**Six-axis collaborative robot arm with a vacuum gripper for boards**

**Who needs it**
- Furniture makers with 20 to 200 staff, who still load saws and drilling machines by hand. They buy through cell builders, who compare price and repair time.
- 3,000 a year.

**What it must do**
- Carry 10 kg at the tool face, gripper included: boards up to 8 kg, from 300 × 300 mm, lying up to 400 mm below its own foot.
- Reach 1300 mm, from the shoulder axis to the tool's axis.
- Turn 300° each way at every joint, 150° at the elbow.
- Move at 100°/s at base and shoulder, 150°/s elsewhere.
- Repeat a position within ±0.2 mm.
- Hold its load in any pose when power fails. For service, each joint can be released by hand without power.
- Let a failed joint be exchanged on site with hand tools.

**Limits**
- 35 kg with gripper, so that two people can lift it.
- Foot within Ø210, cable outlet apart.
- IP54, 5 to 40 °C, wood dust, two shifts.
- ISO 10218-1.

**What it connects to**
- Tools: ISO 9409-1-50-4-M6.
- Pedestals: eight clearance holes for M8 on Ø125, bolted from below. Machine tables: four M8 threads on Ø170. Both have two Ø8 pin holes 134 mm apart.
- Our control cabinet: 48 V DC, 500 W mean, 15 A steady, 25 A for two seconds, RS-485.
- Plant vacuum, 0.8 bar below atmosphere, 8 mm hose.

**Cost and making**
- Factory cost at most €9,000.
- We are a machine builder with our own turning and milling. Tooling money is €600,000 in all, and the largest bench press gives 25 kN.

## Design

### What the board asks of each joint

The worst pose is the arm straight and level. Beyond the wrist 1 axis the tool face lies 115.7 mm one way and 92.2 mm at right angles to it, so it can stand √(115.7² + 92.2²) = 148 mm further out. The load's lever at the shoulder is 612 + 572 + 148 = 1332 mm.

- Shoulder: 10 × 9.81 × 1.33 = 131 Nm, plus about 120 Nm for the arm's own weight (estimate): 250 Nm.
- Elbow: 10 × 9.81 × 0.72 = 71 Nm, plus about 40 Nm: 110 Nm.
- Wrists: about 20 Nm with the gripper on.

### Three sizes of joint

Motors in the foot with belts would keep the arm light. But belts through joints that turn 300° each way couple every axis to the next, and a failed joint couldn't be exchanged alone. So each joint is a closed module with its own motor, reducer, brake and electronics.

One size for all six would need the fewest tools. It fails on weight: the large reducer weighs 2.94 kg and the small one 0.57 kg. Three large ones in the wrist add 7.1 kg at about 1.2 m, or 84 Nm, and the shoulder would need 334 Nm where its reducer is rated at 281 Nm. Six sizes would spend the tooling money on small gains. I take two large modules (Ø150), one medium (Ø120) and three small (Ø90).

### An elbow that folds past itself

With both tubes in one plane, they would meet beside the elbow well short of the 150° asked. So the forearm lies 127.8 mm beside the upper arm, which leaves 127.8 − 54 − 42.5 = 31 mm between the tubes. The elbow then folds to 167°, where wrist 1 meets the shoulder housing.

### Torque from motor to flange

Strain wave reducers of 101:1 have almost no backlash, which the repeatability needs, and they are hollow. Each takes a frameless motor on a hollow shaft. At 16 kPa in the air gap the large rotor, Ø70 × 30, gives 16,000 × π × 0.07 × 0.03 × 0.035 = 3.7 Nm.

| | Asked | Motor, steady | Reducer, mean / peak |
|---|---|---|---|
| Shoulder | 250 Nm | 290 Nm | 281 / 400 Nm |
| Elbow | 110 Nm | 145 Nm | 140 / 200 Nm |
| Wrists | 20 Nm | 28 Nm | 51 / 70 Nm |

The motor column takes 78% efficiency in the gear. The elbow's plug bears 10 A, which holds that motor to 10 × 0.17 × 101 × 0.78 = 134 Nm. The base uses the shoulder's module: it lifts nothing, but its crossed roller bearing takes the whole tilting moment. That moment must be confirmed with the reducer's supplier.

The reducer's cam is pressed onto the shaft, and that fit carries motor and brake torque. At the tightest fit the large one needs about 81 MPa × 1540 mm² × 0.15 = 19 kN, so it suits our press.

### Holding when the power fails

A spring-applied disc brake needs a coil that lifts the full clamping force, 610 N at the shoulder. Instead, a small spring pushes a Ø7 pin between the teeth of a star wheel, and a solenoid only has to hold back about 1 N. The wheel is clamped between two linings and slips, which spares the gear: 2 × 0.35 × 610 N × 14.3 mm = 6.1 Nm. With oil on the linings (0.15) it still holds 2.6 Nm, where the loaded shoulder asks 250 / 101 = 2.48 Nm.

### Wires through turning joints

Slip rings would add a costly bought part to each joint. Four loose wires through a hollow tube simply twist: 360° over 222 mm is 1620° a metre at base and shoulder. Fine-stranded AWG16 in thin PTFE should bear about 1710. The wires bend only over acetal, at a bush and a bell-mouthed guard.

### Castings, tubes and a screw ring in a narrow gap

At 18,000 housings a year, die casting in A380 beats milling from solid. It takes three slides, draft, and machining only on seats, ports and threads. An elbow bend is the fourth casting.

Between them run drawn 6061-T6 tubes, Ø108 × 3 and Ø85 × 2.55, bonded and pinned to turned ends. Stiffness sets their size. With 10 kg at the tool the upper tube lets it sag 98 × (1225³ − 799³) / 3 / (69,000 × 1.36 × 10⁶) = 0.5 mm, and the forearm tube adds 0.2 mm. The same load gives the same sag each time.

Every module joins the next by a keyhole flange. Hexagon screws already stand in the port; the flange passes over their heads, twists 9°, and a thin spanner tightens them through a 3.2 to 6.5 mm gap. The large ring holds 10 × 10 kN × 0.15 × 66 mm = 990 Nm by friction, against the 790 Nm that its brake can pass at a friction of 0.45. A rubber band covers the gap, and a moulded polypropylene cap on a foam gasket closes each housing.

### Sensing without torque sensors

The cost aim rules out six torque sensors, so contact is inferred from motor current. A code wheel of 1000 lines on the motor gives 4 × 1000 × 101 = 404,000 steps a turn, or 0.02 mm at full reach. A magnet ring on the output gives the absolute angle.

### Air to a gripper that keeps turning

The hose runs outside, tied to the tubes with slack at the joints. Following wrist 3 as well would wind it round the tool, so the gripper's adapter is a rotary feed-through: its hub turns in an acetal ring that a pin holds still.

Four Ø62 cups stand 200 and 204 mm apart on two aluminium angles. Each pulls 0.08 MPa × 2640 mm² = 211 N. With the board upright, four cups hold about 250 N by friction (0.3), against 78 N of weight. The cups' lips lie only 52 mm from the tool face.

### Two kinds of stand

The foot bolts straight to machine tables on Ø170. For pedestals a 19 mm riser goes under it, threaded for the foot's bolts from above and the pedestal's from below.

### Building and repairing

Stator, shaft with end shield, reducer and output flange go into the housing in that order, then clutch, board, encoders and plate. Each module is tested alone. The arm grows outward from the foot; wires are threaded and plugged at each joint, and caps and bands come last. In service, a cap's three to six screws open a joint, and its screw rings and plugs release the module.

### Check against the brief

- **Payload 10 kg:** met by the drives at every joint, on the estimated arm weight; least margin at the shoulder, 281 against 250 Nm. A board of 8 kg and the gripper, a little over 1 kg (estimate), stay within the 10 kg. The base bearing's tilting moment is to be confirmed.
- **Reach:** met, 612 + 572.3 + 115.7 = 1300 mm.
- **Boards:** met; the cups span 262 × 266 mm and reach boards 490 mm below the foot. All cups share one line, so one cup off the board's edge would weaken all four and could drop it; a valve between each cup and its stem therefore shuts when the cup sucks free air. These valves are still to be tried on porous boards, where they may shut too soon.
- **Travel:** met by the joints themselves, 360° each way, elbow 167°. Missed at wrists 1 and 2 with this gripper on: it reaches at least 116 mm from the tool's axis, while the forearm passes 73 mm beside that axis and wrist 1 begins 71 mm from it, so wrist 2 can't make a full turn, nor can wrist 1 from the picking pose. Are part turns enough for the buyer there? A narrower gripper wouldn't cure it, since even the smallest board reaches 150 mm from the tool's axis.
- **Speed:** met by the motors' winding, 120 and 180°/s against 100 and 150°/s.
- **Repeatability, IP54, temperature, two-shift life, ISO 10218-1:** to be tested. The reducers' life under the real load cycle, the risk assessment and the safety functions must first be worked out.
- **Holding without power:** met by the joints with dry linings, 6 Nm against 2.5 Nm at the shoulder; with oily ones only 5% is in hand, which is to be tested. So the controller loads each brake daily to its motor's steady torque, 3.7 Nm at the shoulder, and doesn't let the arm run if it slips. A joint can sink up to 120° / 101 = 1.2° before a tooth meets the pin, 28 mm at full reach. Missed for the board: it hangs on the plant's vacuum, and the arm itself stores none. So a kit comes with the arm and stands in the hose beside the pump, outside the model: a 10-litre tank, a non-return valve for when the pump stops, and a switching valve that keeps the board held without current. With one cup off its edge, an upright board is held by 3 × 211 × 0.3 = 190 N and needs 0.8 × 78 / 190 = 0.33 bar, so it hangs until 10 × (0.8 − 0.33) = 4.7 litres of air have leaked in; how long that takes with a porous board, and with what the fourth cup's shut valve still lets by, is to be tested.
- **Release by hand:** met for service, by a button under the cap. Missed for a trapped person, since taking the cap off is too slow: each joint's cap needs a sealed button, sunk against knocks, that presses the inner one without tools. The model that follows doesn't have it, and it must be in before the arm's release. To be worked out is how it seals, moves the inner button by 2.4 mm and springs back in the 9 mm between that button and the elbow's cap, and how the bend, which shares this cap but has no brake, goes without one. IP54 must be tested with it, and someone must hold the arm up meanwhile.
- **Exchange on site:** met with spanner, keys and screwdriver, except that a new wrist 3 must come with the holder of the air ring's pin already bonded to its housing.
- **Mass:** met, 30.9 of 35 kg.
- **Foot:** met, Ø190 within Ø210.
- **Tool face, stands, vacuum hose, bus:** met as drawn: four M6 on Ø50 round a Ø31.5 pilot; M8 on Ø125 and Ø170 with pins 134 mm apart; 8 mm hose; RS-485.
- **Supply:** lifting with the shoulder at full speed takes 250 × 2.09 / 0.78 = 670 W, or 14 A before motor losses, within the two-second limit. With the elbow at full speed too it is 23 A, so the controller limits the two together; at the 100 and 150°/s asked they take 19 A of the 25 A, again before motor losses. The 500 W mean is to be tested.
- **Press:** met, about 19 of 25 kN.
- **Cost and tooling money:** not costed. Shared modules, castings and current sensing serve them, but quotes for bought parts, dies and moulds must be set against €9,000 and €600,000 before release.

Weak spots that stay open:
- The base and shoulder wires have only 5% in hand on twist, by an estimate. If they fail a life test, the controller must stop these joints at the 300° asked, which makes 1350° a metre.
- In the farthest poses the hose bends to an estimated 12 to 17 mm and will wear sooner. PU hose of this size is made for about 20 mm or more, so it may also kink and starve the cups: it needs more slack, or the controller must bar those poses. Its first loop needs free air or a rest beside the pedestal.
- There are no end stops, and the magnet ring repeats after a turn, so the controller remembers which turn a joint is on. It can't count without power, so a joint that is then released by hand must be turned by less than half a turn. A wrong count would let the wires be overtwisted, so a turn counter that runs without power, or end stops, must be added before release.
- The controller also keeps the gripper clear of forearm and wrist 1: in the picking pose it meets wrist 1 after about 7° of wrist 2.

design.py (build123d, millimetres) builds the pieces and their assembly, and ends with product, the parts list, where each made piece names the folder of its shop programs. Part 1 of 3:

FILE: design.py
"""Six-axis collaborative arm, 10 kg at 1300 mm, with a four-cup vacuum gripper."""
import math
from collections import defaultdict
from functools import cache

from build123d import *


# ---------------------------------------------------------------- axes and pose
SHOULDER_HEIGHT, UPPER_ARM, FOREARM = 127.3, 612, 572.3
ELBOW_STEP, TOOL_REACH = 127.8, 92.2
UPPER_ARM_ANGLE, FOREARM_ANGLE = 2, -120  # above the level
FOOT_ANGLE, GRIPPER_ANGLE = 45, 2  # about the vertical
TRAVEL, FOLD = 360, 167  # each way: every module; the elbow until wrist 1 meets the shoulder housing
MOUNT_HEIGHT = 491.5  # the foot's underside above the work

# ---------------------------------------------------------------- standard parts
PITCH = {2: 0.4, 2.5: 0.45, 3: 0.5, 4: 0.7, 5: 0.8, 6: 1, 8: 1.25}
CLEARANCE = {2.5: 2.9, 3: 3.4, 4: 4.5, 5: 5.5, 6: 6.6, 8: 8.5}
CAP_HEAD = {2.5: (4.5, 2), 3: (5.5, 2.5), 4: (7, 3), 5: (8.5, 4), 6: (10, 5), 8: (13, 6)}  # ISO 4762: head, key
HEX_HEAD = {3: (5.5, 2, 6, 0.6), 4: (7, 2.8, 8, 0.8), 6: (10, 4, 11, 1.6)}  # ISO 10644: flats, height; captive washer, thickness
HEXALOBE = 2.8, 2.05  # ISO 10664 no. 10: over the points, over the roots
O_RING_GROOVE = {1: (1.3, 0.75), 1.5: (2, 1.15)}  # by cord: width, depth; squeezed by a quarter, filled to 80%
G18, G18_PITCH, G18_DRILL = 9.73, 0.907, 8.8  # ISO 228 G1/8

# ---------------------------------------------------------------- what all joint modules share
# A module's z is its axis, from the output face toward the cap; its side port looks along x.
LEAD = 0.5  # lead-in chamfer
SLIP, PRESS, BOND = 0.04, 0.02, 0.1  # on a diameter: play of a pilot, grip of a press fit, room for adhesive
FLOAT, FIRM_PRESS = 0.02, 0.04  # on a diameter: play of a bearing ring that must slide; grip of a thin tube, or of a plastic seat
# The wave generator's fit carries the motor's and the brake's torque: the shaft's seat grips the cam's H7 bore at all limits of size.
CAM_PRESS, CAM_SEAT_BAND = 0.04, "h5"
SPIGOT_PLAY, SLIDE_PLAY, PUNCHED_PLAY = 0.1, 0.1, 0.2  # on a diameter: large spigots, a flange in its slide ring, punched bores
DRAFT, STOCK, WALL, BOSS_WALL = 1, 0.5, 3, 1.3  # castings
RIM_SLOPE, CAP_WALL, BEAD_OUT, BEAD_HIGH, DOME_Z, FACET_SLOPE = 18, 2, 1.5, 4, 0.8, 6
CAP_PADS, PAD_OUT = ((180, 11, 102), (132, 30, 99)), 0.7  # raised panels on the side of a wrist cap: middle and arc in degrees, top; height
# A cap sits on its casting: the skirt grips the barrel and a land bears on the rim, so that a push or knock goes into the housing.
# Its shoulder screws are tight on the standoffs and only keep it on: the cap stands 0.5 clear of them, sideways and below, so that the
# encoder's mounts feel no more than the friction under the heads.
SKIRT, WELL_D, WELL_DRAFT, CAP_SCREW_HEAD = 2, 8, 4, (7, 1.8)
CAP_GRIP, CAP_LAND = 0.06, 0.7  # the grip is on a diameter, and 0.2 over the powder coat
CAP_FREE, WELL_WALL, CAP_SCREW_SHOULDER, CAP_SCREW_THREAD = 0.5, 1.3, 4, 4.5
CAP_HOLE, CAP_SCREW_GRIP = CAP_SCREW_SHOULDER + 2 * CAP_FREE, CAP_WALL + CAP_FREE
GASKET_T, GASKET_W, GASKET_ROOM = 3, 3, 2.1  # the land sets the foam's squeeze of 30%, in a rebate
# A connection carries its torque by friction (0.15). Class 10.9 screws at 12, 4.2 and 1.8 Nm (K 0.2) pull 10, 5.25 and 3 kN: with the
# thread's torsion, 85% of their yield at most, and 56% at most of what strips the casting's thread. The large, medium and small ring then
# hold 990, 480 and 175 Nm, a quarter more than the 790, 380 and 140 that the brakes pass at their highest friction.
SPIGOT, SPIGOT_WALL, RECESS, TWIST = 5.5, 3, 1.5, 9  # keyhole connection and its locking turn
CLOCK_Z, CLOCK_SLOT = 3.5, 3.2  # the radial screw that clocks a connection
LAP, SLIDE_T, SLIDE_SLIT, BAND_T, BAND_PLAY, BAND_STRETCH = 1.2, 0.5, 0.3, 1, 0.3, 0.03  # the slit in degrees
# The reducer's screws are class 12.9, at 8.5, 4.2 and 1.8 Nm: each circle holds 1010, 480 and 195 Nm or more.
GEAR_SCREWS, OUTPUT_ANGLES = 12, [11.25 + 22.5 * k for k in range(16)]  # the reducer's two screw circles
# Two O-rings in the output flange keep the grease from the output screws' holes: one on the circular spline's face, inside the screws,
# and one round its rim. The screws' heads are set in sealant.
RIM_RING_Z = 1.2  # above the spline's face
KEYHOLE_OUT, NOTCH_R, NOSE_RELIEF = 0.1, 3.5, 1.5
# The rear bearing locates the motor shaft both ways, between the end shield's lip and a snap ring; the front one floats on a wave washer.
SHIELD_T, SHIELD_LIP, SHIELD_BOSS, SNAP_GROOVE, WAVE_GAP, SHAFT_SEAL_W = 4, 1.5, 3.5, 0.6, 0.8, 4
ROTOR_HUB, ROTOR_RIM, ROTOR_WEB = 3, 7, 5  # an arm joint's rotor: walls of hub and of yoke with magnets, and the web between
TUBE_BOSS, STEADY_W, BUSH_DROP, BUSH_TOP, TIE_POST_T = 3, 4, 1.2, 4.5, 3  # the cable tube's seat, rear bearing and bush
GUARD_WALL, GUARD_LIP, GUARD_BARB, GUARD_GROOVE = 1.2, 1.6, 0.3, (1.8, 0.4)  # the wire guard on the tube's other mouth
BOARD_POST, PLATE_POST, POST_FLATS, POST_STUD = 12, 15, 5.5, 6  # M3 steel standoffs
BOARD_T, PLATE_T, LOBE_R, BOARD_HOLE, TIE_HOLE = 1.6, 1.52, 4.2, 3.2, 3
MEGA_FIT_PEGS = {"power": 12.34, "motor": 16.04}
# The arm joints' switches lose up to 5 W. A gap pad and a bar lead it into the end shield and the casting, at about 2.7 K/W.
HEAT_BAR, HEAT_PAD, HEAT_PAD_X, HEAT_PITCH, HEAT_SEAT = (56, 15.875, 11.2), (28, 15, 1), 4, 47, 6.5
# The brake wheel is clamped between two linings by a disc spring that works on the flat of its curve, so 0.3 mm of wear costs no force.
# With a friction of 0.35 it slips at 6, 2.9 and 1.1 Nm. Oily (0.15), it still holds 2.6, 1.2 and 0.45 Nm, where the loaded arm asks
# 2.45, 1.1 and 0.2; at 0.45 the reducers stay within their momentary torque.
WHEEL_T, WHEEL_TEETH, TOOTH_W, WHEEL_GAP = 1.9, 3, 5, 0.4
SPACER_H, THRUST_T, LINING_T = 2.5, 1.52, 1
# The brake pin runs in a bush in the end shield, guided over 5.9 mm all through its stroke. Its spring (0.85 to 1.2 N) lifts it across
# the wheel in 4.3 ms; at top speed a tooth gap is open for 4.7 ms or more. The solenoid's rod only rests on the pin and holds it down.
PIN_D, PIN_STROKE, PIN_LENGTH, PIN_FOOT, PIN_HOLLOW, PIN_ANGLE = 7, 2.4, 9.1, (8, 0.8), (5, 6.6), 240
# The guide has the firm grip, so that none is loose at the sizes' scatter. It is reamed H7 and closes by 0.025 as it is pressed in, 0.04 at
# most. The pin is ground under size for that: it keeps 0.075 of play, and 0.055 with all sizes at their worst.
GUIDE_D, GUIDE_DEPTH, PIN_PLAY, VENT_D = 10, 6.3, 0.1, 2
GUIDE_H = GUIDE_DEPTH - SHIELD_LIP + SPACER_H + THRUST_T + LINING_T - WHEEL_GAP
SPRING_D, SPRING_WIRE, SPRING_COILS, SPRING_FREE = 4.5, 0.3, 7, 15.5
SPRING_FITTED = GUIDE_H - PIN_LENGTH + PIN_HOLLOW[1]
# On 48 V the coil has 1040 ampere-turns and starts with 2.5 N, warm with 1.6. With the cap off, its button frees the joint by hand.
SOLENOID_D, SOLENOID_H, POLE_H, CORE_D, ROD_D, ROD_OUT, BUTTON_D = 14, 20, 8, 6, 2, 1.5, 9
READER_W, READER_L, READER_H, READER_PITCH, NUT_HOLE = 22, 17, 9, 15, 4.2  # optical encoder
# The absolute encoder tells which turn the motor is on, and may be 1.8 degrees out; the code wheel gives the fine position.
HEAD_W, HEAD_L, HEAD_H, HEAD_ANGLE, MAGNET_H = 10, 5, 13, 114, 2.5  # absolute encoder
DISC_HUB, MAGNET_HUB = (3, 3), (3, 9.1)  # an encoder hub's M2 set screw: length, and height above the board
DISC_LINES, TRACK_IN, POLE_PAIRS = 1000, 1.75, 32  # the lines lie so far inside the code wheel's edge
SHAFT_TIP, READER_PLUG_Y = 6, 23
READER_NETS = {"GND": "black", "ENC_Z": "green", "ENC_A": "white", "+3V3": "red", "ENC_B": "yellow"}


def tan(degrees):
    return math.tan(math.radians(degrees))


def polar(r, degrees):
    return r * math.cos(math.radians(degrees)), r * math.sin(math.radians(degrees))


def spaced(count, first=0):
    return [first + k * 360 / count for k in range(count)]


class Module:
    """The sizes of one joint module, and the heights that follow from them."""

    def __init__(s, **sizes):
        vars(s).update(sizes)
        s.r, s.port_r, s.flange_r, s.nose_r = s.d / 2, s.port_d / 2, s.d / 2 - 1, s.d / 2 - 2
        s.nose_z = s.flange_t + s.gap
        s.band_z, s.band_w = s.flange_t - LAP + BAND_PLAY / 2, s.gap + 2 * LAP - BAND_PLAY
        s.ring_angles = spaced(s.ring_n, 180 / s.ring_n)
        s.ring_depth = s.ring_len - s.flange_t - HEX_HEAD[s.ring_m][3] + 2 * PITCH[s.ring_m]
        s.rib_angles = spaced(GEAR_SCREWS, s.first_rib)
        s.roller_z = s.hub_z + s.spline_w
        s.brim_z = s.roller_z + s.roller_w
        s.seat_z = s.brim_z + s.brim_t
        s.gear_depth = s.roller_z + s.gear_len - s.seat_z + 2 * PITCH[s.gear_m]
        s.floor_z = s.seat_z + SHAFT_SEAL_W + 1.5
        s.stack_z = s.floor_z + 1 + s.end_turn
        s.lead_z = s.stack_z + s.stack + s.end_turn
        s.journal, s.bearing_d, s.bearing_w, s.inner_ring_d = s.bearing
        s.front_bearing_z = s.hub_z - s.bearing_w - 0.5
        s.shield_depth = s.shield_len - SHIELD_T + 1.2
        s.deck_z = s.shield_z + SHIELD_T
        s.rear_bearing_z = s.deck_z - SHIELD_LIP - s.bearing_w
        s.thrust_z = s.deck_z - SHIELD_LIP + SPACER_H
        s.wheel_z = s.thrust_z + THRUST_T + LINING_T
        s.disc_spring_z = s.wheel_z + WHEEL_T + LINING_T + THRUST_T
        s.circlip_z = s.disc_spring_z + s.disc_spring[2]
        s.guide_z = s.deck_z - GUIDE_DEPTH
        s.pin_z = s.wheel_z - WHEEL_GAP - PIN_LENGTH
        s.coil_r = s.disc_d / 2 + 1 + SOLENOID_D / 2
        s.pin_r = s.coil_r - ROD_OUT
        s.board_z = s.deck_z + BOARD_POST
        s.board_top = s.board_z + BOARD_T
        s.plate_z = s.board_top + PLATE_POST
        s.plate_top = s.plate_z + PLATE_T
        s.reader_holes = [(-s.disc_d / 2 - 8, side * READER_PITCH / 2) for side in (1, -1)]
        s.heat_holes = [(side * HEAT_PITCH / 2, s.heat_y) for side in (1, -1) if s.heat_y]
        s.tube_end_d, s.steady_d = s.steady
        s.bush_d = s.steady_d + 3
        s.tie_z = s.plate_z + BUSH_TOP + s.tie_heads[s.tie_under] - 2.5
        s.arch_z = s.top_z - CAP_WALL - s.bundle_d - 1
        s.face_ring_r = (s.face_ring + s.cord) / 2
        s.clip_y = (s.bundle_d - s.notch_w) / 2 + 0.2
        s.tie_hole = (s.way_x, -s.notch_w / 2 - 1.5 - TIE_HOLE / 2)


BIG_SHAFT = dict(  # shared by the large and medium modules
    kit="Arm", bearing_no=6805, bearing=(25, 37, 7, 28.8), shaft_bore=18, end_d=22, seat_d=28, body_d=32, shaft_seal_d=42,
    groove_d=21, circlip_t=1.2, snap_t=1.5, flats=20, lining_d=34, disc_d=38, shield_m=4, shield_len=12,
    tube_d=15.875, tube_wall=1.6, steady_no=6702, steady=(15, 21), neck_d=12.4, tie_heads=(4, 10), bundle_d=4)
# At 16 kPa in the air gap, the large and medium motors give 290 and 145 Nm at the joint without end.
# disc_spring: thickness, free and fitted height, newtons. torque and peak: the reducer's limits for mean and for repeated torque.
LARGE = Module(
    name="Large", d=150, port_d=148, port_z=90, port_x=86, crotch=2.5, rim_z=143, top_z=170, top_slope=6, crown=11, facet_x=None,
    post_r=65, posts={30: 25, 90: 20, 150: 12, 210: 12, 270: 20, 330: 25}, flange_t=5, gap=6.5, clock_len=16,
    ring_m=6, ring_n=10, ring_pcd=132, ring_len=16, keyhole=12, pilot=120, hub_d=118, hub_z=14, seal_w=7, face_ring=87, cord=1.5,
    gear_no=32, gear_d=142, gear_pcd=132, gear_m=5, gear_len=35, spline_d=110, out_pcd=100, out_len=45,
    wave_d=80, spline_w=19, roller_w=21, brim_t=4, gear_grams=2940,
    stator_d=100, rotor_d=70, stack=30, end_turn=3.5, motor_grams=(900, 450), motor_nm=4.1, amps=16, disc_spring=(0.7, 1.85, 1, 610), heat_y=50,
    first_rib=0, room_r=70.5, shield_z=108, shield_angles=(60, 120, 240, 300),
    notch_x=50, notch_w=20, way_x=60, window_z=(78, 120), bay=(16, 33, 26), tie_under=1,
    plugs={"motor": (33, 0), "power": (41, 23), "bus": (27, 28)},
    torque=281, peak=400, speed=120, **BIG_SHAFT)
MEDIUM = Module(
    name="Medium", d=120, port_d=114, port_z=68, port_x=66, crotch=2.5, rim_z=111, top_z=140, top_slope=0, crown=14, facet_x=26,
    post_r=52, posts={45: 8, 135: 8, 225: 8, 315: 8}, flange_t=3.5, gap=4.3, clock_len=12,
    ring_m=4, ring_n=12, ring_pcd=102, ring_len=10, keyhole=8.6, pilot=93, hub_d=92, hub_z=11, seal_w=6, face_ring=67, cord=1.5,
    gear_no=25, gear_d=110, gear_pcd=102, gear_m=4, gear_len=30, spline_d=85, out_pcd=77, out_len=35,
    wave_d=62, spline_w=15, roller_w=18.5, brim_t=3.5, gear_grams=1310,
    stator_d=85, rotor_d=59, stack=21, end_turn=2.5, motor_grams=(470, 260), motor_nm=1.9, amps=10, disc_spring=(0.6, 1.5, 0.85, 295), heat_y=38,
    first_rib=15, room_r=56.5, shield_z=87, shield_angles=(75, 165, 195, 285),
    notch_x=41, notch_w=16, way_x=49, window_z=(58, 92), bay=(16, 27, 27), tie_under=0,
    plugs={"motor": (28, 0), "power": (38, 20), "bus": (24, 21)},
    torque=140, peak=200, speed=180, **BIG_SHAFT)
SMALL = Module(
    name="Small", d=90, port_d=88, port_z=61.7, port_x=54, crotch=2, rim_z=94, top_z=117, top_slope=0, crown=11, facet_x=20,
    post_r=36.5, posts={60: 8, 180: 8, 300: 8}, flange_t=3, gap=3.2, clock_len=10,
    ring_m=3, ring_n=10, ring_pcd=78, ring_len=10, keyhole=6.8, pilot=71, hub_d=66, hub_z=9, seal_w=4, face_ring=46, cord=1,
    gear_no=17, gear_d=80, gear_pcd=74, gear_m=3, gear_len=20, spline_d=60, out_pcd=54, out_len=25,
    wave_d=42, spline_w=11, roller_w=12, brim_t=2.5, gear_grams=570,
    stator_d=60, rotor_d=33, stack=13, end_turn=2.5, motor_grams=(230, 65), motor_nm=0.7, amps=4, disc_spring=(0.4, 1.1, 0.6, 160), heat_y=None,
    first_rib=0, room_r=41.4, shield_z=63, shield_angles=(30, 150, 210, 330),
    notch_x=28, notch_w=14, way_x=35, window_z=(51, 76), bay=(12, 24, 24), tie_under=0,
    plugs={"motor": (20.5, 0), "power": (26.5, 16.5), "bus": (16.5, 18)},
    kit="Wrist", bearing_no=6803, bearing=(17, 26, 5, 19.9), shaft_bore=12, end_d=15, seat_d=19, body_d=22,
    shaft_seal_d=28, groove_d=14.3, circlip_t=1, snap_t=1.2, flats=13.6, lining_d=23, disc_d=28, shield_m=3, shield_len=10,
    tube_d=11.112, tube_wall=1.5, steady_no=6700, steady=(10, 15), neck_d=8, tie_heads=(8,), bundle_d=2.4,
    torque=51, peak=70, speed=180)
MODULES = (LARGE, MEDIUM, SMALL)

# ---------------------------------------------------------------- elbow bend, tubes, foot
BEND_PORT_Z = ELBOW_STEP - MEDIUM.port_z
BEND_DROP = MEDIUM.port_z - BEND_PORT_Z
BEND_POST, BEND_BOSS_H, BEND_WINDOW = 40, 11, 50
BEND_POST_Z = MEDIUM.plate_top + MEDIUM.posts[45] - BEND_DROP - BEND_POST
UPPER_TUBE, FOREARM_TUBE = (107.95, 3), (85, 2.55)  # diameter
SLEEVE, SLEEVE_WALL, SKIM = 30, 3, 0.3  # bonded lap, and what is bored out of the tube for it
TUBE_PIN, TUBE_PIN_Z = (5, 10), 15  # clocks each end in its tube
PIN_SIDE = {UPPER_TUBE: 1, FOREARM_TUBE: -1}
TUBE_ENDS = {  # connection, tube, length that shows
    "shoulder": (LARGE, UPPER_TUBE, 21), "elbow": (MEDIUM, UPPER_TUBE, 13),
    "bend": (MEDIUM, FOREARM_TUBE, 17), "wrist": (SMALL, FOREARM_TUBE, 12)}
FOOT_H = SHOULDER_HEIGHT - LARGE.port_z
FOOTPRINT, FOOT_PCD, LUG_H, LUG_BLEND = 190, 170, 14, 10
PAD_X, PAD_W, SOCKET_Z, SOCKET_LENGTH, RISER_T = 75, 36, 18, 85, 19
FOOT_FLOOR, DOWEL_R, DOWEL_DEPTH, ANCHOR_R, EARTH_AT, TIE_MOUNT_X, TIE_MOUNT_H = 5, 67, 9, 62.5, (-35, 30), -38, 5
# Eight M8 at 20 Nm hold the riser on its stand against 940 Nm about the vertical, and both dowels go on 8 mm into the stand.
ANCHOR_ANGLES, DOWEL_L = [22.5 + 45 * k for k in range(8)], 35
DOWEL_SLOT = 10  # one dowel places the foot; the other only clocks it, in a slot of this length

# ---------------------------------------------------------------- tool flange and gripper
TOOL_H, TOOL_EDGE = TOOL_REACH - SMALL.port_z, 6
BOSS_D, BOSS_H, CENTRE_D, TOOL_PCD, TOOL_PIN, TOOL_THREAD = 63, 6.5, 31.5, 50, 6, 9  # ISO 9409-1-50-4-M6
TOOL_SOCKET_Z, TOOL_SOCKET_ANGLE, TOOL_FLAT, TOOL_FLAT_W = -13.5, 290, 43, 12.7  # this gripper has no electrics, and leaves the socket empty
TOOL_BOARD_Z, TOOL_BOARD_R, TOOL_SCREW_R, TOOL_NOTCH_X, TOOL_TIE_X = -15, 35, 31, 22, -9
TOOL_NETS = ["AI0", "AI1", "DI1", "DI0", "+24V", "DO1", "DO0", "GND"]  # pins 1 to 8 of the M8 socket
ADAPTER_D, ADAPTER_T = 70, 14
# The adapter is a rotary feed-through. Its hub turns with the tool in an acetal ring that carries the inlet, and the air passes between two
# O-rings, which are squeezed by a sixth. A pin on wrist 3's housing holds the ring against their drag of about 1 Nm, so the inlet keeps its
# place beside the wrist while the gripper makes whole turns under it.
SWIVEL_D, SWIVEL_PLAY, SWIVEL_COLLAR, SWIVEL_END_PLAY = 63, 0.2, 1.5, 0.3
SWIVEL_LOW, SWIVEL_TOP = SWIVEL_END_PLAY / 2 - ADAPTER_T, -SWIVEL_END_PLAY / 2 - SWIVEL_COLLAR
SWIVEL_SEAL, SEAL_PITCH, AIR_Z, AIR_GROOVE, AIR_HOLE = (60, 1.5), 8, -7.5, (4, 2), (3.5, 26)
LUG_W, LUG_RELIEF, INLET_Y, INLET_Z, INLET_LUG = 18, 1, -61, 7, 10
INLET_DEPTH, LUG_DRILLING = INLET_Z - AIR_Z + 1.5, INLET_LUG - INLET_Y - SWIVEL_D / 2 + 0.5
PORT_THREAD, PORT_DEPTH, PLUG_THREAD = 7, 10, 5.5  # G1/8 ports, and the M5 plug that shuts the ring's drilling
STAY_R, STAY_PIN, STAY_W, STAY_H, STAY_Z, FORK_W = 56, (6, 70), 30, 20, 39, 6.6
CROSS_W, CROSS_L, CROSS_T, CROSS_HOLE, CROSS_NOTCH = 66, 208, 4.76, 18, (14, 20)
CUP_X, CUP_Y, CUP_D, CUP_H = 100, 102, 62, 11
BAR_LENGTH, BAR_LEG, BAR_T, BAR_Y = 232, 38.1, 3.175, 125
BAR_SCREW_X, BAR_SCREW_Y, BAR_SPACER, FEED_HOLE = 22, 96, (5.3, 15, 8), 12
STEM_FLATS, STEM_HEX, STEM_D, STEM_H, STEM_STUD = 19.05, 14, 15, 17, 7
VALVE_FLATS, VALVE_H, VALVE_BORE = 14, 18, 4  # between stem and cup; without it, one cup off the board would weaken all four
ELBOW_RISE, ELBOW_REACH, FITTING_D, NIPPLE_FLATS, NIPPLE_H, COLLET_H = 22, 27, 15, 19, 6, 6
FITTING_STUD, NIPPLE_STUD, FITTING_BORE, TUBE_STOP, HUB_TEE_DROP, FEED_REACH = 5.5, 9, 5, 8, 12, 20
ELBOW_MOUTH, HUB_TEE_ARMS = Pos(0, 0, ELBOW_RISE) * Rot(0, 90, 0), [Pos(0, 0, HUB_TEE_DROP) * Rot(0, a, 0) for a in (-90, 90)]
HOSE_D, FEED_D, TIE_W, TIE_T = 8, 6, 4.8, 1.3
CUP_TUBE_L = CUP_X - 2 * TUBE_STOP
INLET_H, INLET_STRAIGHT, INLET_R, INLET_BEND, COUPLING_L, COUPLING_GRIP = 20, 2, 105, 38, 26, 12
KNEE_H, KNEE_BEND, KNEE_TURN, KNEE_REACH = 9, 45, 45, 20  # the plug-in elbow that leads the hose behind the forearm


# ================================================================ features
def broken(corners):
    """A half section (r, z); a third number chamfers that corner."""
    points = []
    for k, (r, z, *size) in enumerate(corners):
        for nr, nz, *_ in (corners[k - 1], corners[(k + 1) % len(corners)]) if size else ():
            share = size[0] / math.hypot(nr - r, nz - z)
            points.append((r + (nr - r) * share, z + (nz - z) * share))
        points += [] if size else [(r, z)]
    return points


def section(corners):
    with BuildSketch(Plane.XZ) as half:
        with BuildLine():
            Polyline(broken(corners), close=True)
        make_face()
    return half.sketch


def turned(corners):
    with BuildPart() as part:
        revolve(section(corners), Axis.Z)
    return part.part


def ring(bore, outside, z, height, edge=None):
    ends = (edge,) if edge else ()
    return turned([(bore / 2, z, *ends), (outside / 2, z, *ends), (outside / 2, z + height, *ends), (bore / 2, z + height, *ends)])


def drilled(d, depth):
    """A blind hole down from z = 0, with the drill's point."""
    return turned([(0, 0), (d / 2, 0), (d / 2, -depth), (0, -depth - d / 2 * tan(20))])


def tapped(m, depth):
    """A blind thread down from z = 0, drilled two pitches deeper."""
    core, floor = (m - PITCH[m]) / 2, -depth - 2 * PITCH[m]
    return turned([(0, 0), (m / 2, 0), (m / 2, -depth), (core, -depth), (core, floor), (0, floor - core * tan(20))])


def cored(m, depth):
    """The tapered lead that the die leaves for a large thread."""
    return turned([(0, 0), (0.38 * m, 0), (0.27 * m, -depth), (0, -depth)])


def around(r, angles, z=0, flip=False):
    return [Pos(*polar(r, a), z) * Rot(0, 0, a) * Rot(180 * flip, 0, 0) for a in angles]


def slanted(z, slope):
    """The plane through the axis at z that rises toward the port by slope."""
    return Plane((0, 0, z), x_dir=(1, 0, slope), z_dir=(-slope, 0, 1))


def port_plane(s, port_z):
    return Plane((s.port_x, 0, port_z), x_dir=(0, 0, 1), z_dir=(1, 0, 0))


def clock_place(r):
    """Where the radial screw's head bears, on a connection of radius r."""
    return Location(Plane((r - 0.3, 0, -CLOCK_Z), x_dir=(0, 1, 0), z_dir=(1, 0, 0)))


@cache
def socket_cuts(s):
    """What is machined out of the threaded side of a connection: face, pilot, screw ring, radial screw."""
    with BuildPart() as cuts:
        revolve(section([(0, 2), (s.r + 2, 2), (s.r + 2, 0), (s.pilot / 2, 0, LEAD), (s.pilot / 2, -SPIGOT - 1), (0, -SPIGOT - 1)]), Axis.Z)
        with Locations(around(s.ring_pcd / 2, s.ring_angles)):
            add(tapped(s.ring_m, s.ring_depth))
        with Locations(clock_place(s.port_r)):
            add(ring(0, 6.35, 0, 10))
            add(ring(0, 3, -s.clock_len, s.clock_len))
    return cuts.part


# ================================================================ housings
def port_blend(s, port_z):
    """The side port, which flows into the barrel: tightly in the crotch, in a wide fan at the flanks."""
    sunk, rows = s.r - 0.5, [[] for _ in range(9)]
    for angle in spaced(36, 185):
        up, side = polar(1, angle)
        width = s.crotch + (0.4 * s.r - s.crotch) * side ** 2
        meet = math.asin(s.port_r * abs(side) / sunk)
        land = meet + min(width / sunk / math.hypot(math.sin(meet), math.cos(meet) / side), 0.8 * (math.pi / 2 - meet))
        mouth, corner = Vector(s.port_x + STOCK, s.port_r), Vector(math.sqrt(s.r ** 2 - (s.port_r * side) ** 2), s.port_r)
        start, end = Vector(corner.X + width, s.port_r), Vector(math.cos(land), math.sin(land) / abs(side)) * sunk
        way = [mouth + (start - mouth) * k / 3 for k in range(3)]
        way += [start * (1 - u) ** 2 + corner * 2 * u * (1 - u) + end * u * u for u in (0, 0.2, 0.4, 0.6, 0.8, 1)]
        for row, p in zip(rows, way):
            row.append(Vector(p.X, p.Y * side, port_z + p.Y * up))
    rows.append([Vector(0, 0.9 * p.Y, p.Z) for p in rows[-1]])
    hoops = [Wire([Edge.make_spline(row, periodic=True, parameters=list(range(37)))]) for row in rows]
    return Solid(Shell([*Shell.make_loft(hoops[:-1]).faces(), *Shell.make_loft(hoops[-2:], True).faces(), Face(hoops[0]), Face(hoops[-1])]))


@cache
def tee(s, front_z, port_z, rim_z):
    """The outside of a housing: barrel, side port and slanted rim."""
    with BuildPart() as skin:
        with Locations((0, 0, -10)):
            Cylinder(s.r, rim_z + s.r, rotation=(0, 0, 180), align=(Align.CENTER, Align.CENTER, Align.MIN))
        add(port_blend(s, port_z))
        split(bisect_by=Plane.XY.offset(front_z - STOCK), keep=Keep.TOP)
        split(bisect_by=slanted(rim_z, tan(RIM_SLOPE)), keep=Keep.BOTTOM)
    return skin.part


@cache
def port_room(s, port_z):
    """The hollow of a side port, between its screw bosses and down to the barrel's wall."""
    with BuildPart() as room:
        with BuildSketch(port_plane(s, port_z).offset(STOCK)) as mouth:
            Circle(s.port_r - WALL)
            for angles, m in ((s.ring_angles, s.ring_m), ([0], 3)):
                with Locations(around(s.pilot / 2 - 0.4 + 15, angles)):
                    SlotOverall(30, m + 2 * BOSS_WALL if m < 6 else 4.5, mode=Mode.SUBTRACT)
            if s is LARGE:
                with Locations(around(s.ring_pcd / 2 + 5, s.ring_angles)):
                    SlotCenterToCenter(10, s.ring_m + 2 * BOSS_WALL, mode=Mode.SUBTRACT)
            fillet([v for v in mouth.vertices() if math.hypot(v.X, v.Y) > s.port_r - WALL - 0.01], 1.2)
        extrude(amount=(0.36 if s is LARGE else 0.45) * s.r - s.port_x, taper=DRAFT / (2 if s is LARGE else 1))
        Cylinder(s.room_r + 2.7, 6 * s.r, rotation=(0, 0, 180), mode=Mode.SUBTRACT)
        if s is LARGE:
            with Locations(port_plane(s, port_z)), Locations(around(s.ring_pcd / 2, s.ring_angles, STOCK)):
                add(cored(s.ring_m, s.ring_depth + 2))
    return room.part


@cache
def gear_room(s):
    """The hollow that takes the gear, as cast."""
    mouth, seal = s.gear_d / 2 - 0.3, s.shaft_seal_d / 2
    deep = mouth - (s.seat_z - s.nose_z) * tan(DRAFT)
    with BuildPart() as room:
        revolve(section([(0, s.nose_z - STOCK), (mouth, s.nose_z - STOCK), (deep, s.seat_z - STOCK, 1), (mouth - 10, s.seat_z - STOCK),
                         (mouth - 11, s.seat_z + STOCK), (seal - 0.3, s.seat_z + STOCK), (seal - 0.45, s.floor_z - 1.4),
                         (seal - 1.5, s.floor_z - 1.4), (seal - 1.6, s.floor_z), (0, s.floor_z)]), Axis.Z)
        if s is LARGE:
            with Locations(around(s.gear_pcd / 2, s.rib_angles, s.seat_z - STOCK, flip=True)):
                add(cored(s.gear_m, s.gear_depth - 1))
    return room.part


@cache
def motor_room(s):
    """The hollow behind the bulkhead, as cast: motor can, twelve ribs with bosses, and the board's room."""
    top, can, lean = s.shield_z + STOCK, s.stator_d / 2, tan(DRAFT)
    fall, ledge = (top - s.floor_z) * lean, s.stack_z - STOCK
    with BuildPart() as room:
        with BuildSketch(Plane.XZ.rotated((0, 0, 180 + s.first_rib))) as half:
            Polygon((0, s.floor_z), (can - 1.7, s.floor_z), (can - 1.6, ledge), (can - 0.3 - (top - ledge) * lean, ledge),
                    (can - 0.3, top), (can + 2.5, top), (can + 2.5 + fall, s.floor_z - 1), (s.room_r - fall - lean, s.floor_z - 1),
                    (s.room_r + 100 * lean, top + 100), (0, top + 100), align=None)
            fillet(half.vertices().group_by(Axis.Y)[0], 1.5)
        revolve(axis=Axis.Z)
        for angle in s.rib_angles:
            low = s.gear_depth + 4
            ribs = [(s.gear_pcd / 2, s.gear_m + 3.6, low), (can, 2.5, top - s.seat_z if angle else low - 1)]  # wires pass over the rib under the port
            for r, width, height in ribs + [(s.post_r, s.shield_m + 2 * BOSS_WALL, top - s.seat_z)] * (angle in s.shield_angles):
                width += 2 * height * lean
                with BuildSketch(Plane.XY.offset(s.seat_z).rotated((0, 0, angle))):
                    if r - can > 9:
                        with Locations((r + 5, 0)):
                            SlotCenterToCenter(10, width)
                    else:
                        with Locations((can + 1 - height * lean, 0)):
                            Rectangle(s.r - can, width, align=(Align.MIN, Align.CENTER))
                extrude(amount=height, taper=DRAFT, mode=Mode.SUBTRACT)
    return room.part


def window(s):
    """The wires' way through the barrel's wall."""
    low, high = s.window_z
    with BuildPart() as way:
        with BuildSketch(Plane.YZ.offset(s.r + 1)):
            with Locations((0, (low + high) / 2)):
                RectangleRounded(s.notch_w, high - low, 5)
        extrude(amount=s.room_r - s.r - 3.5, taper=2 * DRAFT)
    return way.part


@cache
def housing_casting(s):
    with BuildPart() as casting:
        add(tee(s, s.nose_z, s.port_z, s.rim_z))
        for room in (gear_room(s), motor_room(s), port_room(s, s.port_z), window(s)):
            add(room, mode=Mode.SUBTRACT)
    return casting.part


def housing(s):
    gear, can, seal = s.gear_d / 2, s.stator_d / 2, s.shaft_seal_d / 2
    with BuildPart() as part:
        add(housing_casting(s))
        # nose, gear seat and shaft seal's seat
        revolve(section([(0, 0), (s.r + NOSE_RELIEF, 0), (s.r + NOSE_RELIEF, s.nose_z + LAP), (s.nose_r, s.nose_z + LAP), (s.nose_r, s.nose_z),
                         (gear, s.nose_z, 0.3), (gear, s.seat_z), (seal, s.seat_z), (seal, s.floor_z - 1), (0, s.floor_z - 1)]),
                Axis.Z, mode=Mode.SUBTRACT)
        # stator seat, and the end shield's seat on can and ribs
        revolve(section([(0, s.stack_z), (can, s.stack_z), (can, s.shield_z, LEAD), (s.room_r - 0.5, s.shield_z),
                         (s.room_r - 0.5, s.shield_z + 2), (0, s.shield_z + 2)]), Axis.Z, mode=Mode.SUBTRACT)
        with Locations(port_plane(s, s.port_z)):
            add(socket_cuts(s), mode=Mode.SUBTRACT)
        with Locations(around(s.gear_pcd / 2, s.rib_angles, s.seat_z, flip=True)):
            add(tapped(s.gear_m, s.gear_depth), mode=Mode.SUBTRACT)
        with Locations(around(s.post_r, s.shield_angles, s.shield_z)):
            add(tapped(s.shield_m, s.shield_depth), mode=Mode.SUBTRACT)
    return part.part


@cache
def bend_room():
    """The elbow bend's hollow: thirteen short bosses for the connection, four tall ones for the cap."""
    s, lean = MEDIUM, tan(DRAFT / 2)
    bosses = [(180, s.pilot / 2 + 3, 7, BEND_BOSS_H)] + [(a, s.pilot / 2 + 3.5, 8, BEND_BOSS_H) for a in s.ring_angles]
    bosses += [(a, s.post_r, 7.2, BEND_POST_Z) for a in s.posts]
    with BuildPart() as room:
        revolve(section([(0, -STOCK), (s.r - 4, -STOCK), (s.r - 4 + 180 * lean, 180), (0, 180)]), Axis.Z)
        for angle, r, width, height in bosses:
            with BuildSketch(Plane.XY.offset(-STOCK).rotated((0, 0, angle))):
                with Locations((r + 5, 0)):
                    SlotCenterToCenter(10, width)
            extrude(amount=height + STOCK, taper=DRAFT / 2, mode=Mode.SUBTRACT)
    return room.part


def bend_window():
    with BuildPart() as way:
        with BuildSketch(port_plane(MEDIUM, BEND_PORT_Z)):
            Circle(BEND_WINDOW / 2)
        extrude(amount=-22, taper=2 * DRAFT)
    return way.part


@cache
def bend_casting():
    with BuildPart() as casting:
        add(tee(MEDIUM, 0, BEND_PORT_Z, MEDIUM.rim_z - BEND_DROP))
        for room in (bend_room(), port_room(MEDIUM, BEND_PORT_Z), bend_window()):
            add(room, mode=Mode.SUBTRACT)
    return casting.part


def make_elbow_bend():
    with BuildPart() as part:
        add(bend_casting())
        with Locations(port_plane(MEDIUM, BEND_PORT_Z), Rot(0, 180, 0)):
            add(socket_cuts(MEDIUM), mode=Mode.SUBTRACT)
        with Locations(around(MEDIUM.post_r, MEDIUM.posts, BEND_POST_Z)):
            add(tapped(3, POST_STUD + 1), mode=Mode.SUBTRACT)
    return part.part


# ================================================================ caps, gaskets, bands
def oval(r, z, slope):
    """A slanted section that is a circle when seen along the axis."""
    with BuildSketch(slanted(z, slope)) as cut:
        Ellipse(r * math.hypot(1, slope), r, rotation=180)
    return cut.sketch


def dome(s, wall=0):
    """The cap's wedge: a leaning side, a round shoulder and a flat top. With a wall, the room inside it."""
    low, high, r = s.rim_z + DOME_Z + (-1 if wall else 1), s.top_z - wall, s.r - 0.3 - wall
    rows = [(0.08 * k, 0.16 * k) for k in range(8)]  # share of the height, step inward
    rows += [(0.62 + polar(0.38, a)[1], 1.25 + (s.crown - wall) * (1 - polar(1, a)[0])) for a in range(4, 89, 12)]
    with BuildPart() as body:
        loft([oval(r - step, low + (high - low) * share, tan(RIM_SLOPE) * (1 - share) + tan(s.top_slope) * share) for share, step in rows])
        if s.facet_x:
            split(bisect_by=slanted(high + s.facet_x * tan(FACET_SLOPE), -tan(FACET_SLOPE)), keep=Keep.BOTTOM)
    return body.part


def cap_seats(s):
    return [around(s.post_r, [angle], s.plate_top + post + CAP_FREE)[0] for angle, post in s.posts.items()]


def cap_pad(s, middle, arc, top):
    """A raised panel that grows out of the bead and leans with the cap's side."""
    low, half = s.rim_z - s.r * tan(RIM_SLOPE), 1.1
    with BuildPart() as pad:
        for z, span in ((low, arc), (top, arc - 2)):
            with BuildSketch(Plane.XY.offset(z)):
                with BuildLine(mode=Mode.PRIVATE):
                    track = CenterArc((0, 0), s.r - 0.3 + PAD_OUT - half - (z - low) * tan(3), middle - span / 2, span)
                SlotArc(track, 2 * half)
        loft(ruled=True)
        split(bisect_by=slanted(s.rim_z + BEAD_HIGH - 1.3, tan(RIM_SLOPE)), keep=Keep.TOP)
    return pad.part


@cache
def cap_outside(s):
    z, out = s.rim_z, s.r + BEAD_OUT
    with BuildPart() as body:
        loft([oval(r, z + h, tan(RIM_SLOPE)) for r, h in ((out, -SKIRT), (out - 0.15, BEAD_HIGH - 1.5), (out - 0.8, BEAD_HIGH - 0.5), (out - 3.3, BEAD_HIGH))], ruled=True)
        add(dome(s))
        for pad in CAP_PADS if s is SMALL else ():
            add(cap_pad(s, *pad))
        with Locations(cap_seats(s)):
            add(turned([(0, CAP_WALL), (WELL_D / 2, CAP_WALL), (WELL_D / 2 + (20 - CAP_WALL) * tan(WELL_DRAFT), 20), (0, 20)]), mode=Mode.SUBTRACT)
    return body.part


@cache
def cap_room(s):
    bore, land = s.r - CAP_GRIP / 2, s.r - CAP_LAND
    skirt, rebate = [(bore + 2 * LEAD, -SKIRT - LEAD), (bore, LEAD - SKIRT), (bore, 0)], [(land, -1), (land - 0.05, GASKET_ROOM)]
    with BuildPart() as room:
        add(dome(s, CAP_WALL))
        for rows in (rebate, skirt):
            loft([oval(r, s.rim_z + z, tan(RIM_SLOPE)) for r, z in rows], ruled=True)
        for seat in cap_seats(s):  # a boss under each screw well, joined to the side
            with BuildSketch(Plane(seat)):
                with Locations((6, 0)):
                    SlotCenterToCenter(12, WELL_D + 2 * WELL_WALL)
            extrude(amount=20, taper=-WELL_DRAFT, mode=Mode.SUBTRACT)
    return room.part


def cap_pin():
    return turned([(0, 0), (CAP_HOLE / 2 + 0.05, 0), (CAP_HOLE / 2, CAP_WALL), (0, CAP_WALL)])


def cap(s):
    with BuildPart() as part:
        add(cap_outside(s))
        add(cap_room(s), mode=Mode.SUBTRACT)
        with Locations(cap_seats(s)):
            add(cap_pin(), mode=Mode.SUBTRACT)
    return part.part


def gasket_radii(s):
    outer = s.r - CAP_LAND - 0.1
    return outer, outer - GASKET_W


def gasket(s):
    with BuildPart() as part:
        with BuildSketch():
            for r, mode in zip(gasket_radii(s), (Mode.ADD, Mode.SUBTRACT)):
                Ellipse(r * math.hypot(1, tan(RIM_SLOPE)), r, mode=mode)
        extrude(amount=GASKET_T)
    return part.part


def slide_ring(s):
    """A strip that is wrapped over nose and flange, and comes off again for the spanner."""
    inner, outer = s.nose_r, s.nose_r + SLIDE_T
    with BuildPart() as part:
        revolve(section([(inner, 0), (outer, 0), (outer, s.band_w), (inner, s.band_w)]), Axis.Z, 360 - SLIDE_SLIT)
    return part.part


def band(s, r):
    """Covers the screws of a connection of radius r; drawn as it is stretched on."""
    return ring(2 * r - BAND_T - 0.2, 2 * r + BAND_T, 0, s.band_w)


# ================================================================ keyhole flanges and tubes
def flange_edge(s, r, seat):
    """Spigot, keyhole plate with the seat of its cover, and spanner groove, as every connection has them."""
    spigot = (s.pilot - SPIGOT_PLAY) / 2
    return [(spigot, -SPIGOT, LEAD), (spigot, 0), (r, 0, 0.3), (r, s.flange_t - LAP), (seat, s.flange_t - LAP), (seat, s.flange_t),
            (s.hub_d / 2, s.flange_t)]


@cache
def keyhole_cuts(s):
    with BuildPart() as cuts:
        with BuildSketch():
            for angle in s.ring_angles:
                with BuildLine(mode=Mode.PRIVATE):
                    track = CenterArc((0, 0), s.ring_pcd / 2, angle, TWIST)
                SlotArc(track, CLEARANCE[s.ring_m])
            with Locations([polar(s.ring_pcd / 2 + KEYHOLE_OUT, angle + TWIST) for angle in s.ring_angles]):
                Circle(s.keyhole / 2)
        extrude(amount=s.flange_t)
        with Locations((s.pilot / 2 - 2, 0, -RECESS)):
            Box(8, CLOCK_SLOT, SPIGOT, align=(Align.CENTER, Align.CENTER, Align.MAX))
    return cuts.part


def rim_groove(s):
    """For the O-ring round the circular spline: floor radius, lower and upper flank."""
    (width, depth), low = O_RING_GROOVE[s.cord], s.hub_z + RIM_RING_Z
    return s.spline_d / 2 + depth, low, low + width


def output_flange_section(s):
    collar, floor, bore, tube = s.hub_z + s.seal_w, s.front_bearing_z - WAVE_GAP, (s.bearing_d + FLOAT) / 2, s.tube_end_d / 2
    seat, (groove, low, high) = s.spline_d / 2, rim_groove(s)
    return [(tube, -SPIGOT), *flange_edge(s, s.flange_r, s.nose_r - SLIDE_PLAY / 2), (s.hub_d / 2, collar, 0.8), (seat, collar, LEAD),
            (seat, high), (groove, high), (groove, low), (seat, low), (seat, s.hub_z), (bore, s.hub_z, LEAD), (bore, floor), (tube, floor, 0.2)]


def recess_radii(s):
    """The hollow of an output flange, between the cable tube's boss and the spigot."""
    return s.tube_end_d / 2 + TUBE_BOSS, s.pilot / 2 - SPIGOT_WALL


def output_flange(s):
    (boss, wall), (width, depth) = recess_radii(s), O_RING_GROOVE[s.cord]
    with BuildPart() as part:
        revolve(section(output_flange_section(s)), Axis.Z)
        add(ring(2 * boss, 2 * wall, -SPIGOT, SPIGOT - RECESS), mode=Mode.SUBTRACT)
        add(ring(2 * (boss - GUARD_GROOVE[1]), 2 * boss, -RECESS - GUARD_GROOVE[0], GUARD_GROOVE[0]), mode=Mode.SUBTRACT)
        add(ring(2 * s.face_ring_r - width, 2 * s.face_ring_r + width, s.hub_z - depth, depth), mode=Mode.SUBTRACT)
        add(keyhole_cuts(s), mode=Mode.SUBTRACT)
        with Locations(around(s.out_pcd / 2, OUTPUT_ANGLES)):
            Hole(CLEARANCE[s.gear_m] / 2)
    return part.part


def tube_end_section(end):
    s, (d, wall), shown = TUBE_ENDS[end]
    sleeve, seat, lip = d / 2 - wall + SKIM - BOND, s.port_r - BAND_T / 2, s.nose_z + LAP
    mouth, bore, tip = min(s.pilot / 2 - SPIGOT_WALL, s.hub_d / 2 - 3), round(sleeve - SLEEVE_WALL), shown + SLEEVE
    inside = [(bore, shown), (mouth, s.nose_z)] if bore < mouth else [(bore, shown + 4), (mouth, shown)]
    return [(mouth, -SPIGOT, LEAD), *flange_edge(s, s.port_r, seat), (s.hub_d / 2, s.nose_z), (seat, s.nose_z), (seat, lip), (s.port_r, lip),
            (s.port_r, lip + 1.5), (d / 2, shown), (sleeve, shown), (sleeve, tip, 1), (bore, tip, LEAD), *inside]


def tube_pin_place(tube, z):
    """On the skin of a tube, looking outward."""
    return Location(Plane((PIN_SIDE[tube] * tube[0] / 2, 0, z), x_dir=(0, 0, 1), z_dir=(PIN_SIDE[tube], 0, 0)))


def tube_end(end):
    s, tube, shown = TUBE_ENDS[end]
    with BuildPart() as part:
        revolve(section(tube_end_section(end)), Axis.Z)
        add(keyhole_cuts(s), mode=Mode.SUBTRACT)
        with Locations(tube_pin_place(tube, shown + TUBE_PIN_Z)):
            Hole((TUBE_PIN[0] - PRESS) / 2, TUBE_PIN[1])
    return part.part


def tube_section(span, *ends):
    length = span - sum(TUBE_ENDS[end][0].port_x + TUBE_ENDS[end][2] for end in ends)
    d, wall = TUBE_ENDS[ends[0]][1]
    bore, seat, deep = d / 2 - wall, d / 2 - wall + SKIM, SLEEVE + 1
    return [(seat, 0, LEAD), (d / 2, 0), (d / 2, length), (seat, length, LEAD), (seat, length - deep), (bore, length - deep - 1),
            (bore, deep + 1), (seat, deep)]


def tube_pin_places(tube, corners):
    return [tube_pin_place(tube, z) for z in (TUBE_PIN_Z, corners[2][1] - TUBE_PIN_Z)]


def pinned_tube(tube, corners):
    with BuildPart() as part:
        revolve(section(corners), Axis.Z)
        with Locations(tube_pin_places(tube, corners)):
            Hole(TUBE_PIN[0] / 2, TUBE_PIN[1])
    return part.part


def make_upper_tube():
    return pinned_tube(UPPER_TUBE, tube_section(UPPER_ARM, "shoulder", "elbow"))


def make_forearm_tube():
    return pinned_tube(FOREARM_TUBE, tube_section(FOREARM, "bend", "wrist"))


# ================================================================ inside a module
def circlip_groove(s):
    """DIN 471: a tenth wider than the clip, which bears on its upper flank."""
    return s.circlip_z - 0.1, s.circlip_z + s.circlip_t

def shaft_section(s, stock=0):
    """The lip seal runs on the thickest part, which is hardened there and plunge-ground, so that it has no lead."""
    bore, journal, seat, body, end = s.shaft_bore / 2, (s.journal + PRESS / 2) / 2 + stock, s.seat_d / 2, s.body_d / 2 + stock, (s.end_d - SLIP) / 2
    cam, tip, (low, high) = (s.seat_d + CAM_PRESS) / 2 + stock, s.board_top + SHAFT_TIP, circlip_groove(s)
    return [(bore, s.front_bearing_z, 0.3), (journal, s.front_bearing_z, LEAD), (journal, s.hub_z - 0.5), (cam, s.hub_z - 0.5, 0.3),
            (cam, s.roller_z), (body, s.roller_z, LEAD), (body, s.stack_z), (seat, s.stack_z), (seat, s.rear_bearing_z, 0.3),
            (journal, s.rear_bearing_z), (journal, s.thrust_z - 1, 0.3), (end, s.thrust_z - 1), (end, low), (s.groove_d / 2, low),
            (s.groove_d / 2, high), (end, high), (end, tip, 0.3), (bore, tip, 0.3)]


def flats_z(s):
    return s.thrust_z - 0.5


def motor_shaft(s):
    with BuildPart() as part:
        revolve(section(shaft_section(s)), Axis.Z)
        with Locations(around((s.flats - SLIP) / 2, (0, 180), flats_z(s))):  # two flats drive the thrust rings and the code wheel
            Box(5, s.end_d, 30, align=(Align.MIN, Align.CENTER, Align.MIN), mode=Mode.SUBTRACT)
    return part.part


def cable_tube_section(s):
    """One end is pressed into the output flange up to its shoulder; the other carries the magnet ring and runs in a ball bearing."""
    r, bore, seat, journal = s.tube_d / 2, s.tube_d / 2 - s.tube_wall, (s.tube_end_d + FIRM_PRESS) / 2, (s.tube_end_d - FLOAT) / 2
    low, high, tip = s.front_bearing_z - WAVE_GAP, s.board_top + MAGNET_HUB[1] - 1.4, s.plate_z - BUSH_DROP + STEADY_W
    return [(bore, -SPIGOT, 0.3), (seat, -SPIGOT, 0.3), (seat, low), (r, low), (r, high), (journal, high), (journal, tip, 0.3), (bore, tip, 0.3)]


def snap_groove(s):
    """A tenth wider than the ring, which bears on its lower flank."""
    return s.rear_bearing_z - s.snap_t, s.rear_bearing_z + 0.1


def shield_section(s):
    seat, spigot, rim, lip = s.bearing_d / 2, (s.stator_d - SPIGOT_PLAY) / 2, s.room_r - 0.9, s.deck_z - SHIELD_LIP
    (low, high), under, boss = snap_groove(s), s.rear_bearing_z - 0.8, seat + SHIELD_BOSS
    return [(seat, low - 1.8, 0.3), (boss, low - 1.8, 0.3), (boss, under), (spigot, under, LEAD), (spigot, s.shield_z), (rim, s.shield_z, 0.3),
            (rim, s.deck_z, 0.3), (seat - 1.5, s.deck_z, 0.3), (seat - 1.5, lip), (seat, lip),
            (seat, high), (seat + SNAP_GROOVE, high), (seat + SNAP_GROOVE, low), (seat, low)]


def notch(s, x):
    """The wires' way past shield and board: open toward the port from x on."""
    with BuildSketch() as way:
        with Locations((x, 0)):
            RectangleRounded(s.r, s.notch_w, NOTCH_R, align=(Align.MIN, Align.CENTER))
    return way.sketch


def shield_notch_x(s):
    return s.stator_d / 2 - 8


def end_shield(s):
    with BuildPart() as part:
        revolve(section(shield_section(s)), Axis.Z)
        extrude(notch(s, shield_notch_x(s)), amount=s.deck_z, mode=Mode.SUBTRACT)
        with Locations(around(s.post_r, s.shield_angles, s.deck_z)):
            Hole(CLEARANCE[s.shield_m] / 2)
        with Locations(around(s.post_r, s.posts, s.deck_z) + [Pos(*hole, s.deck_z) for hole in s.heat_holes]):
            Hole(3 / 2)
        with Locations(around(s.pin_r, [PIN_ANGLE], s.guide_z)):  # the brake guide's seat, vented so that no air cushion slows the pin
            add(turned([(0, 0), (GUIDE_D / 2, 0), (GUIDE_D / 2, GUIDE_DEPTH - 0.3), (GUIDE_D / 2 + 0.3, GUIDE_DEPTH), (0, GUIDE_DEPTH)]), mode=Mode.SUBTRACT)
            Hole(VENT_D / 2)
    return part.part


def wheel_outline(s):
    """Corners (x, y, radius) of the brake's star. Its teeth reach the middle of the pin, and pass the solenoid's rod."""
    root, tip, half, third = s.lining_d / 2 + 1.5, s.coil_r - ROD_D / 2 - 0.7, TOOTH_W / 2, 120 / WHEEL_TEETH
    tooth = [(root, -half, 1.5), (tip, -half, 1), (tip, half, 1), (root, half, 1.5), *((*polar(root, k * third), root / 2) for k in (1, 2))]
    return [(*polar(math.hypot(x, y), angle + math.degrees(math.atan2(y, x))), r) for angle in spaced(WHEEL_TEETH, 60) for x, y, r in tooth]


def rounded(corners):
    with BuildSketch() as flat:
        Polygon(*[corner[:2] for corner in corners], align=None)
        for x, y, radius in corners:
            fillet(flat.vertices().sort_by_distance((x, y, 0))[0], radius)
    return flat.sketch


def brake_wheel(s):
    with BuildPart() as part:
        extrude(rounded(wheel_outline(s)), amount=WHEEL_T)
        Hole((s.end_d + PUNCHED_PLAY) / 2)
    return part.part


def thrust_bore(s):
    """A round hole with two flats."""
    with BuildSketch() as hole:
        Circle((s.end_d + PUNCHED_PLAY) / 2)
        Rectangle(s.flats + PUNCHED_PLAY / 2, 2 * s.end_d, mode=Mode.INTERSECT)
    return hole.sketch


def thrust_ring(s):
    with BuildPart() as part:
        with BuildSketch():
            Circle(s.lining_d / 2 + 0.5)
            add(thrust_bore(s), mode=Mode.SUBTRACT)
        extrude(amount=THRUST_T)
    return part.part


def spacer_section(s):
    """Through it the clutch's spring clamps the rear bearing's inner ring on the shaft's shoulder, with twice the wave generator's thrust."""
    bore, r = (s.journal + SPIGOT_PLAY) / 2, s.inner_ring_d / 2 - 0.1
    return [(bore, 0, 0.3), (r, 0), (r, SPACER_H), (bore, SPACER_H, 0.3)]


def pin_section(stock=0):
    """A cup over its spring. Its foot stops under the step of the guide."""
    r, (foot_d, foot_h), (hollow_d, hollow_h) = (PIN_D - PIN_PLAY) / 2 + stock, PIN_FOOT, PIN_HOLLOW
    return [(hollow_d / 2, 0), (foot_d / 2, 0), (foot_d / 2, foot_h), (r, foot_h), (r, PIN_LENGTH, 0.2 + stock), (0, PIN_LENGTH),
            (0, hollow_h), (hollow_d / 2, hollow_h)]


def make_brake_pin():
    return turned(pin_section())


def guide_section():
    r, bore, room, stop = (GUIDE_D + FIRM_PRESS) / 2, PIN_D / 2, PIN_FOOT[0] / 2 + 0.15, GUIDE_H - PIN_LENGTH + PIN_FOOT[1] + PIN_STROKE
    return [(room, 0), (r, 0, 0.3), (r, GUIDE_H), (bore, GUIDE_H), (bore, stop, 0.15), (room, stop)]


def make_brake_guide():
    return turned(guide_section())


def make_brake_spring():
    return ring(SPRING_D - 2 * SPRING_WIRE, SPRING_D, 0, SPRING_FITTED)


def make_heat_bar():
    with BuildPart() as part:
        Box(*HEAT_BAR, align=(Align.CENTER, Align.CENTER, Align.MIN))
        with Locations((0, 0, HEAT_BAR[2])), GridLocations(HEAT_PITCH, 0, 2, 1):
            CounterBoreHole(CLEARANCE[3] / 2, 6.35 / 2, HEAT_BAR[2] - HEAT_SEAT)
    return part.part


def board_holes(s):
    """(x, y, diameter): shaft, standoffs, the reader's nuts, the solenoid's rod, wire clip."""
    return [(0, 0, s.end_d + 3), *((*polar(s.post_r, a), BOARD_HOLE) for a in s.posts), *((*at, NUT_HOLE) for at in s.reader_holes),
            (*polar(s.coil_r, PIN_ANGLE), ROD_D + 2.5), (*s.tie_hole, TIE_HOLE)]


def drive_board(s):
    with BuildPart() as part:
        with BuildSketch():
            Circle(s.post_r + 4)
            add(notch(s, s.notch_x), mode=Mode.SUBTRACT)
        extrude(amount=BOARD_T)
        for x, y, d in board_holes(s):
            with Locations((x, y)):
                Hole(d / 2)
        for line, pitch in MEGA_FIT_PEGS.items() if s is LARGE else ():  # the pegs of Mega-Fit headers 76829
            x, y = s.plugs[line]
            with Locations((x + 2.32, -y)), GridLocations(0, pitch, 1, 2):
                Hole(3 / 2)
    return part.part


def plate_outline(s):
    """Corners (x, y, radius): a lobe round each standoff, and a bay for the plugs. On a wrist the solenoid stands in a second bay."""
    back, half, mouth = s.bay
    reach = s.post_r + LOBE_R / math.cos(math.pi / len(s.posts))
    front, room = polar(reach, min(s.posts))[0], SOLENOID_D / 2 + 0.3
    side = [(back, half, 4), *([(front - 14, half, 2), (front - 8, mouth, 2)] if half > mouth else []), (front, mouth, 2)]
    lobes = [(*polar(reach, a), LOBE_R) for a in s.posts]
    if s is SMALL:
        bay = [(front, -room, 1.5), (s.coil_r - room, -room, 5), (s.coil_r - room, room, 5), (front, room, 1.5)]
        lobes[2:2] = [(*polar(math.hypot(x, y), PIN_ANGLE + math.degrees(math.atan2(y, x))), r) for x, y, r in bay]
    return lobes + [(x, -y, r) for x, y, r in side[::-1]] + side


def plate_holes(s):
    """(x, y, diameter): bush, standoffs, solenoid."""
    coil = [(*polar(s.coil_r, PIN_ANGLE), SOLENOID_D + 0.6)] * (s is not SMALL)
    return [(0, 0, s.bush_d), *((*polar(s.post_r, a), CLEARANCE[3]) for a in s.posts), *coil]


def plate(s):
    with BuildPart() as part:
        extrude(rounded(plate_outline(s)), amount=PLATE_T)
        for x, y, d in plate_holes(s):
            with Locations((x, y)):
                Hole(d / 2)
    return part.part


def bush_section(s, stock=0):
    """Carries the cable tube's bearing, which wedges it tight in the plate; z = 0 is the plate's underside, where its barb catches.
    Its neck keeps the wires off the tube's edge, and lets their plugs through."""
    seat, bore, neck, stop = s.bush_d / 2, (s.steady_d - FIRM_PRESS) / 2 - stock, s.neck_d / 2, STEADY_W - BUSH_DROP
    return [(bore, -BUSH_DROP, 0.3), (seat - 0.2, -BUSH_DROP), (seat + 0.3, -0.3), (seat + 0.3, 0), (seat, 0), (seat, PLATE_T), (seat + 1, PLATE_T),
            (seat + 1, BUSH_TOP - 0.4, 0.6), (neck + 2, BUSH_TOP), (neck, BUSH_TOP), (neck, stop + 0.5, 0.3), (bore - 0.8, stop + 0.5),
            (bore - 0.8, stop), (bore, stop)]


def tie_post(s):
    """The finger on a bush that the wires are tied to, as high up as the cap allows; a head keeps the tie in its place."""
    neck, back, top = s.neck_d / 2, s.neck_d / 2 + TIE_POST_T, BUSH_TOP + s.tie_heads[-1]
    heads = [(back + out, BUSH_TOP + head - under) for head in s.tie_heads for out, under in ((0, 1), (1, 1), (1, 0), (0, 0))]
    with BuildPart() as post:
        revolve(section([(neck, BUSH_TOP), (back, BUSH_TOP), *heads[:-1], (neck + s.tie_heads[-1] * tan(DRAFT), top)]), Axis.Z)
        Box(s.bush_d, TIE_POST_T, 3 * top, align=(Align.MAX, Align.CENTER, Align.CENTER), mode=Mode.INTERSECT)
    return post.part


def tube_bush(s):
    with BuildPart() as part:
        revolve(section(bush_section(s)), Axis.Z)
        add(tie_post(s))
    return part.part


def guard_bore(s):
    """The inside of a wire guard, from its throat to the lead-in of its barb; z = 0 lies on the output flange's boss."""
    boss, catch = recess_radii(s)[0], SPIGOT - RECESS - GUARD_GROOVE[0]
    seat, barb = boss + SLIDE_PLAY / 2, boss - GUARD_BARB
    return [(s.neck_d / 2, 0), (seat, 0), (seat, catch), (barb, catch + 0.1), (barb, catch + 0.5), (seat + 0.1, catch + 1.5)]
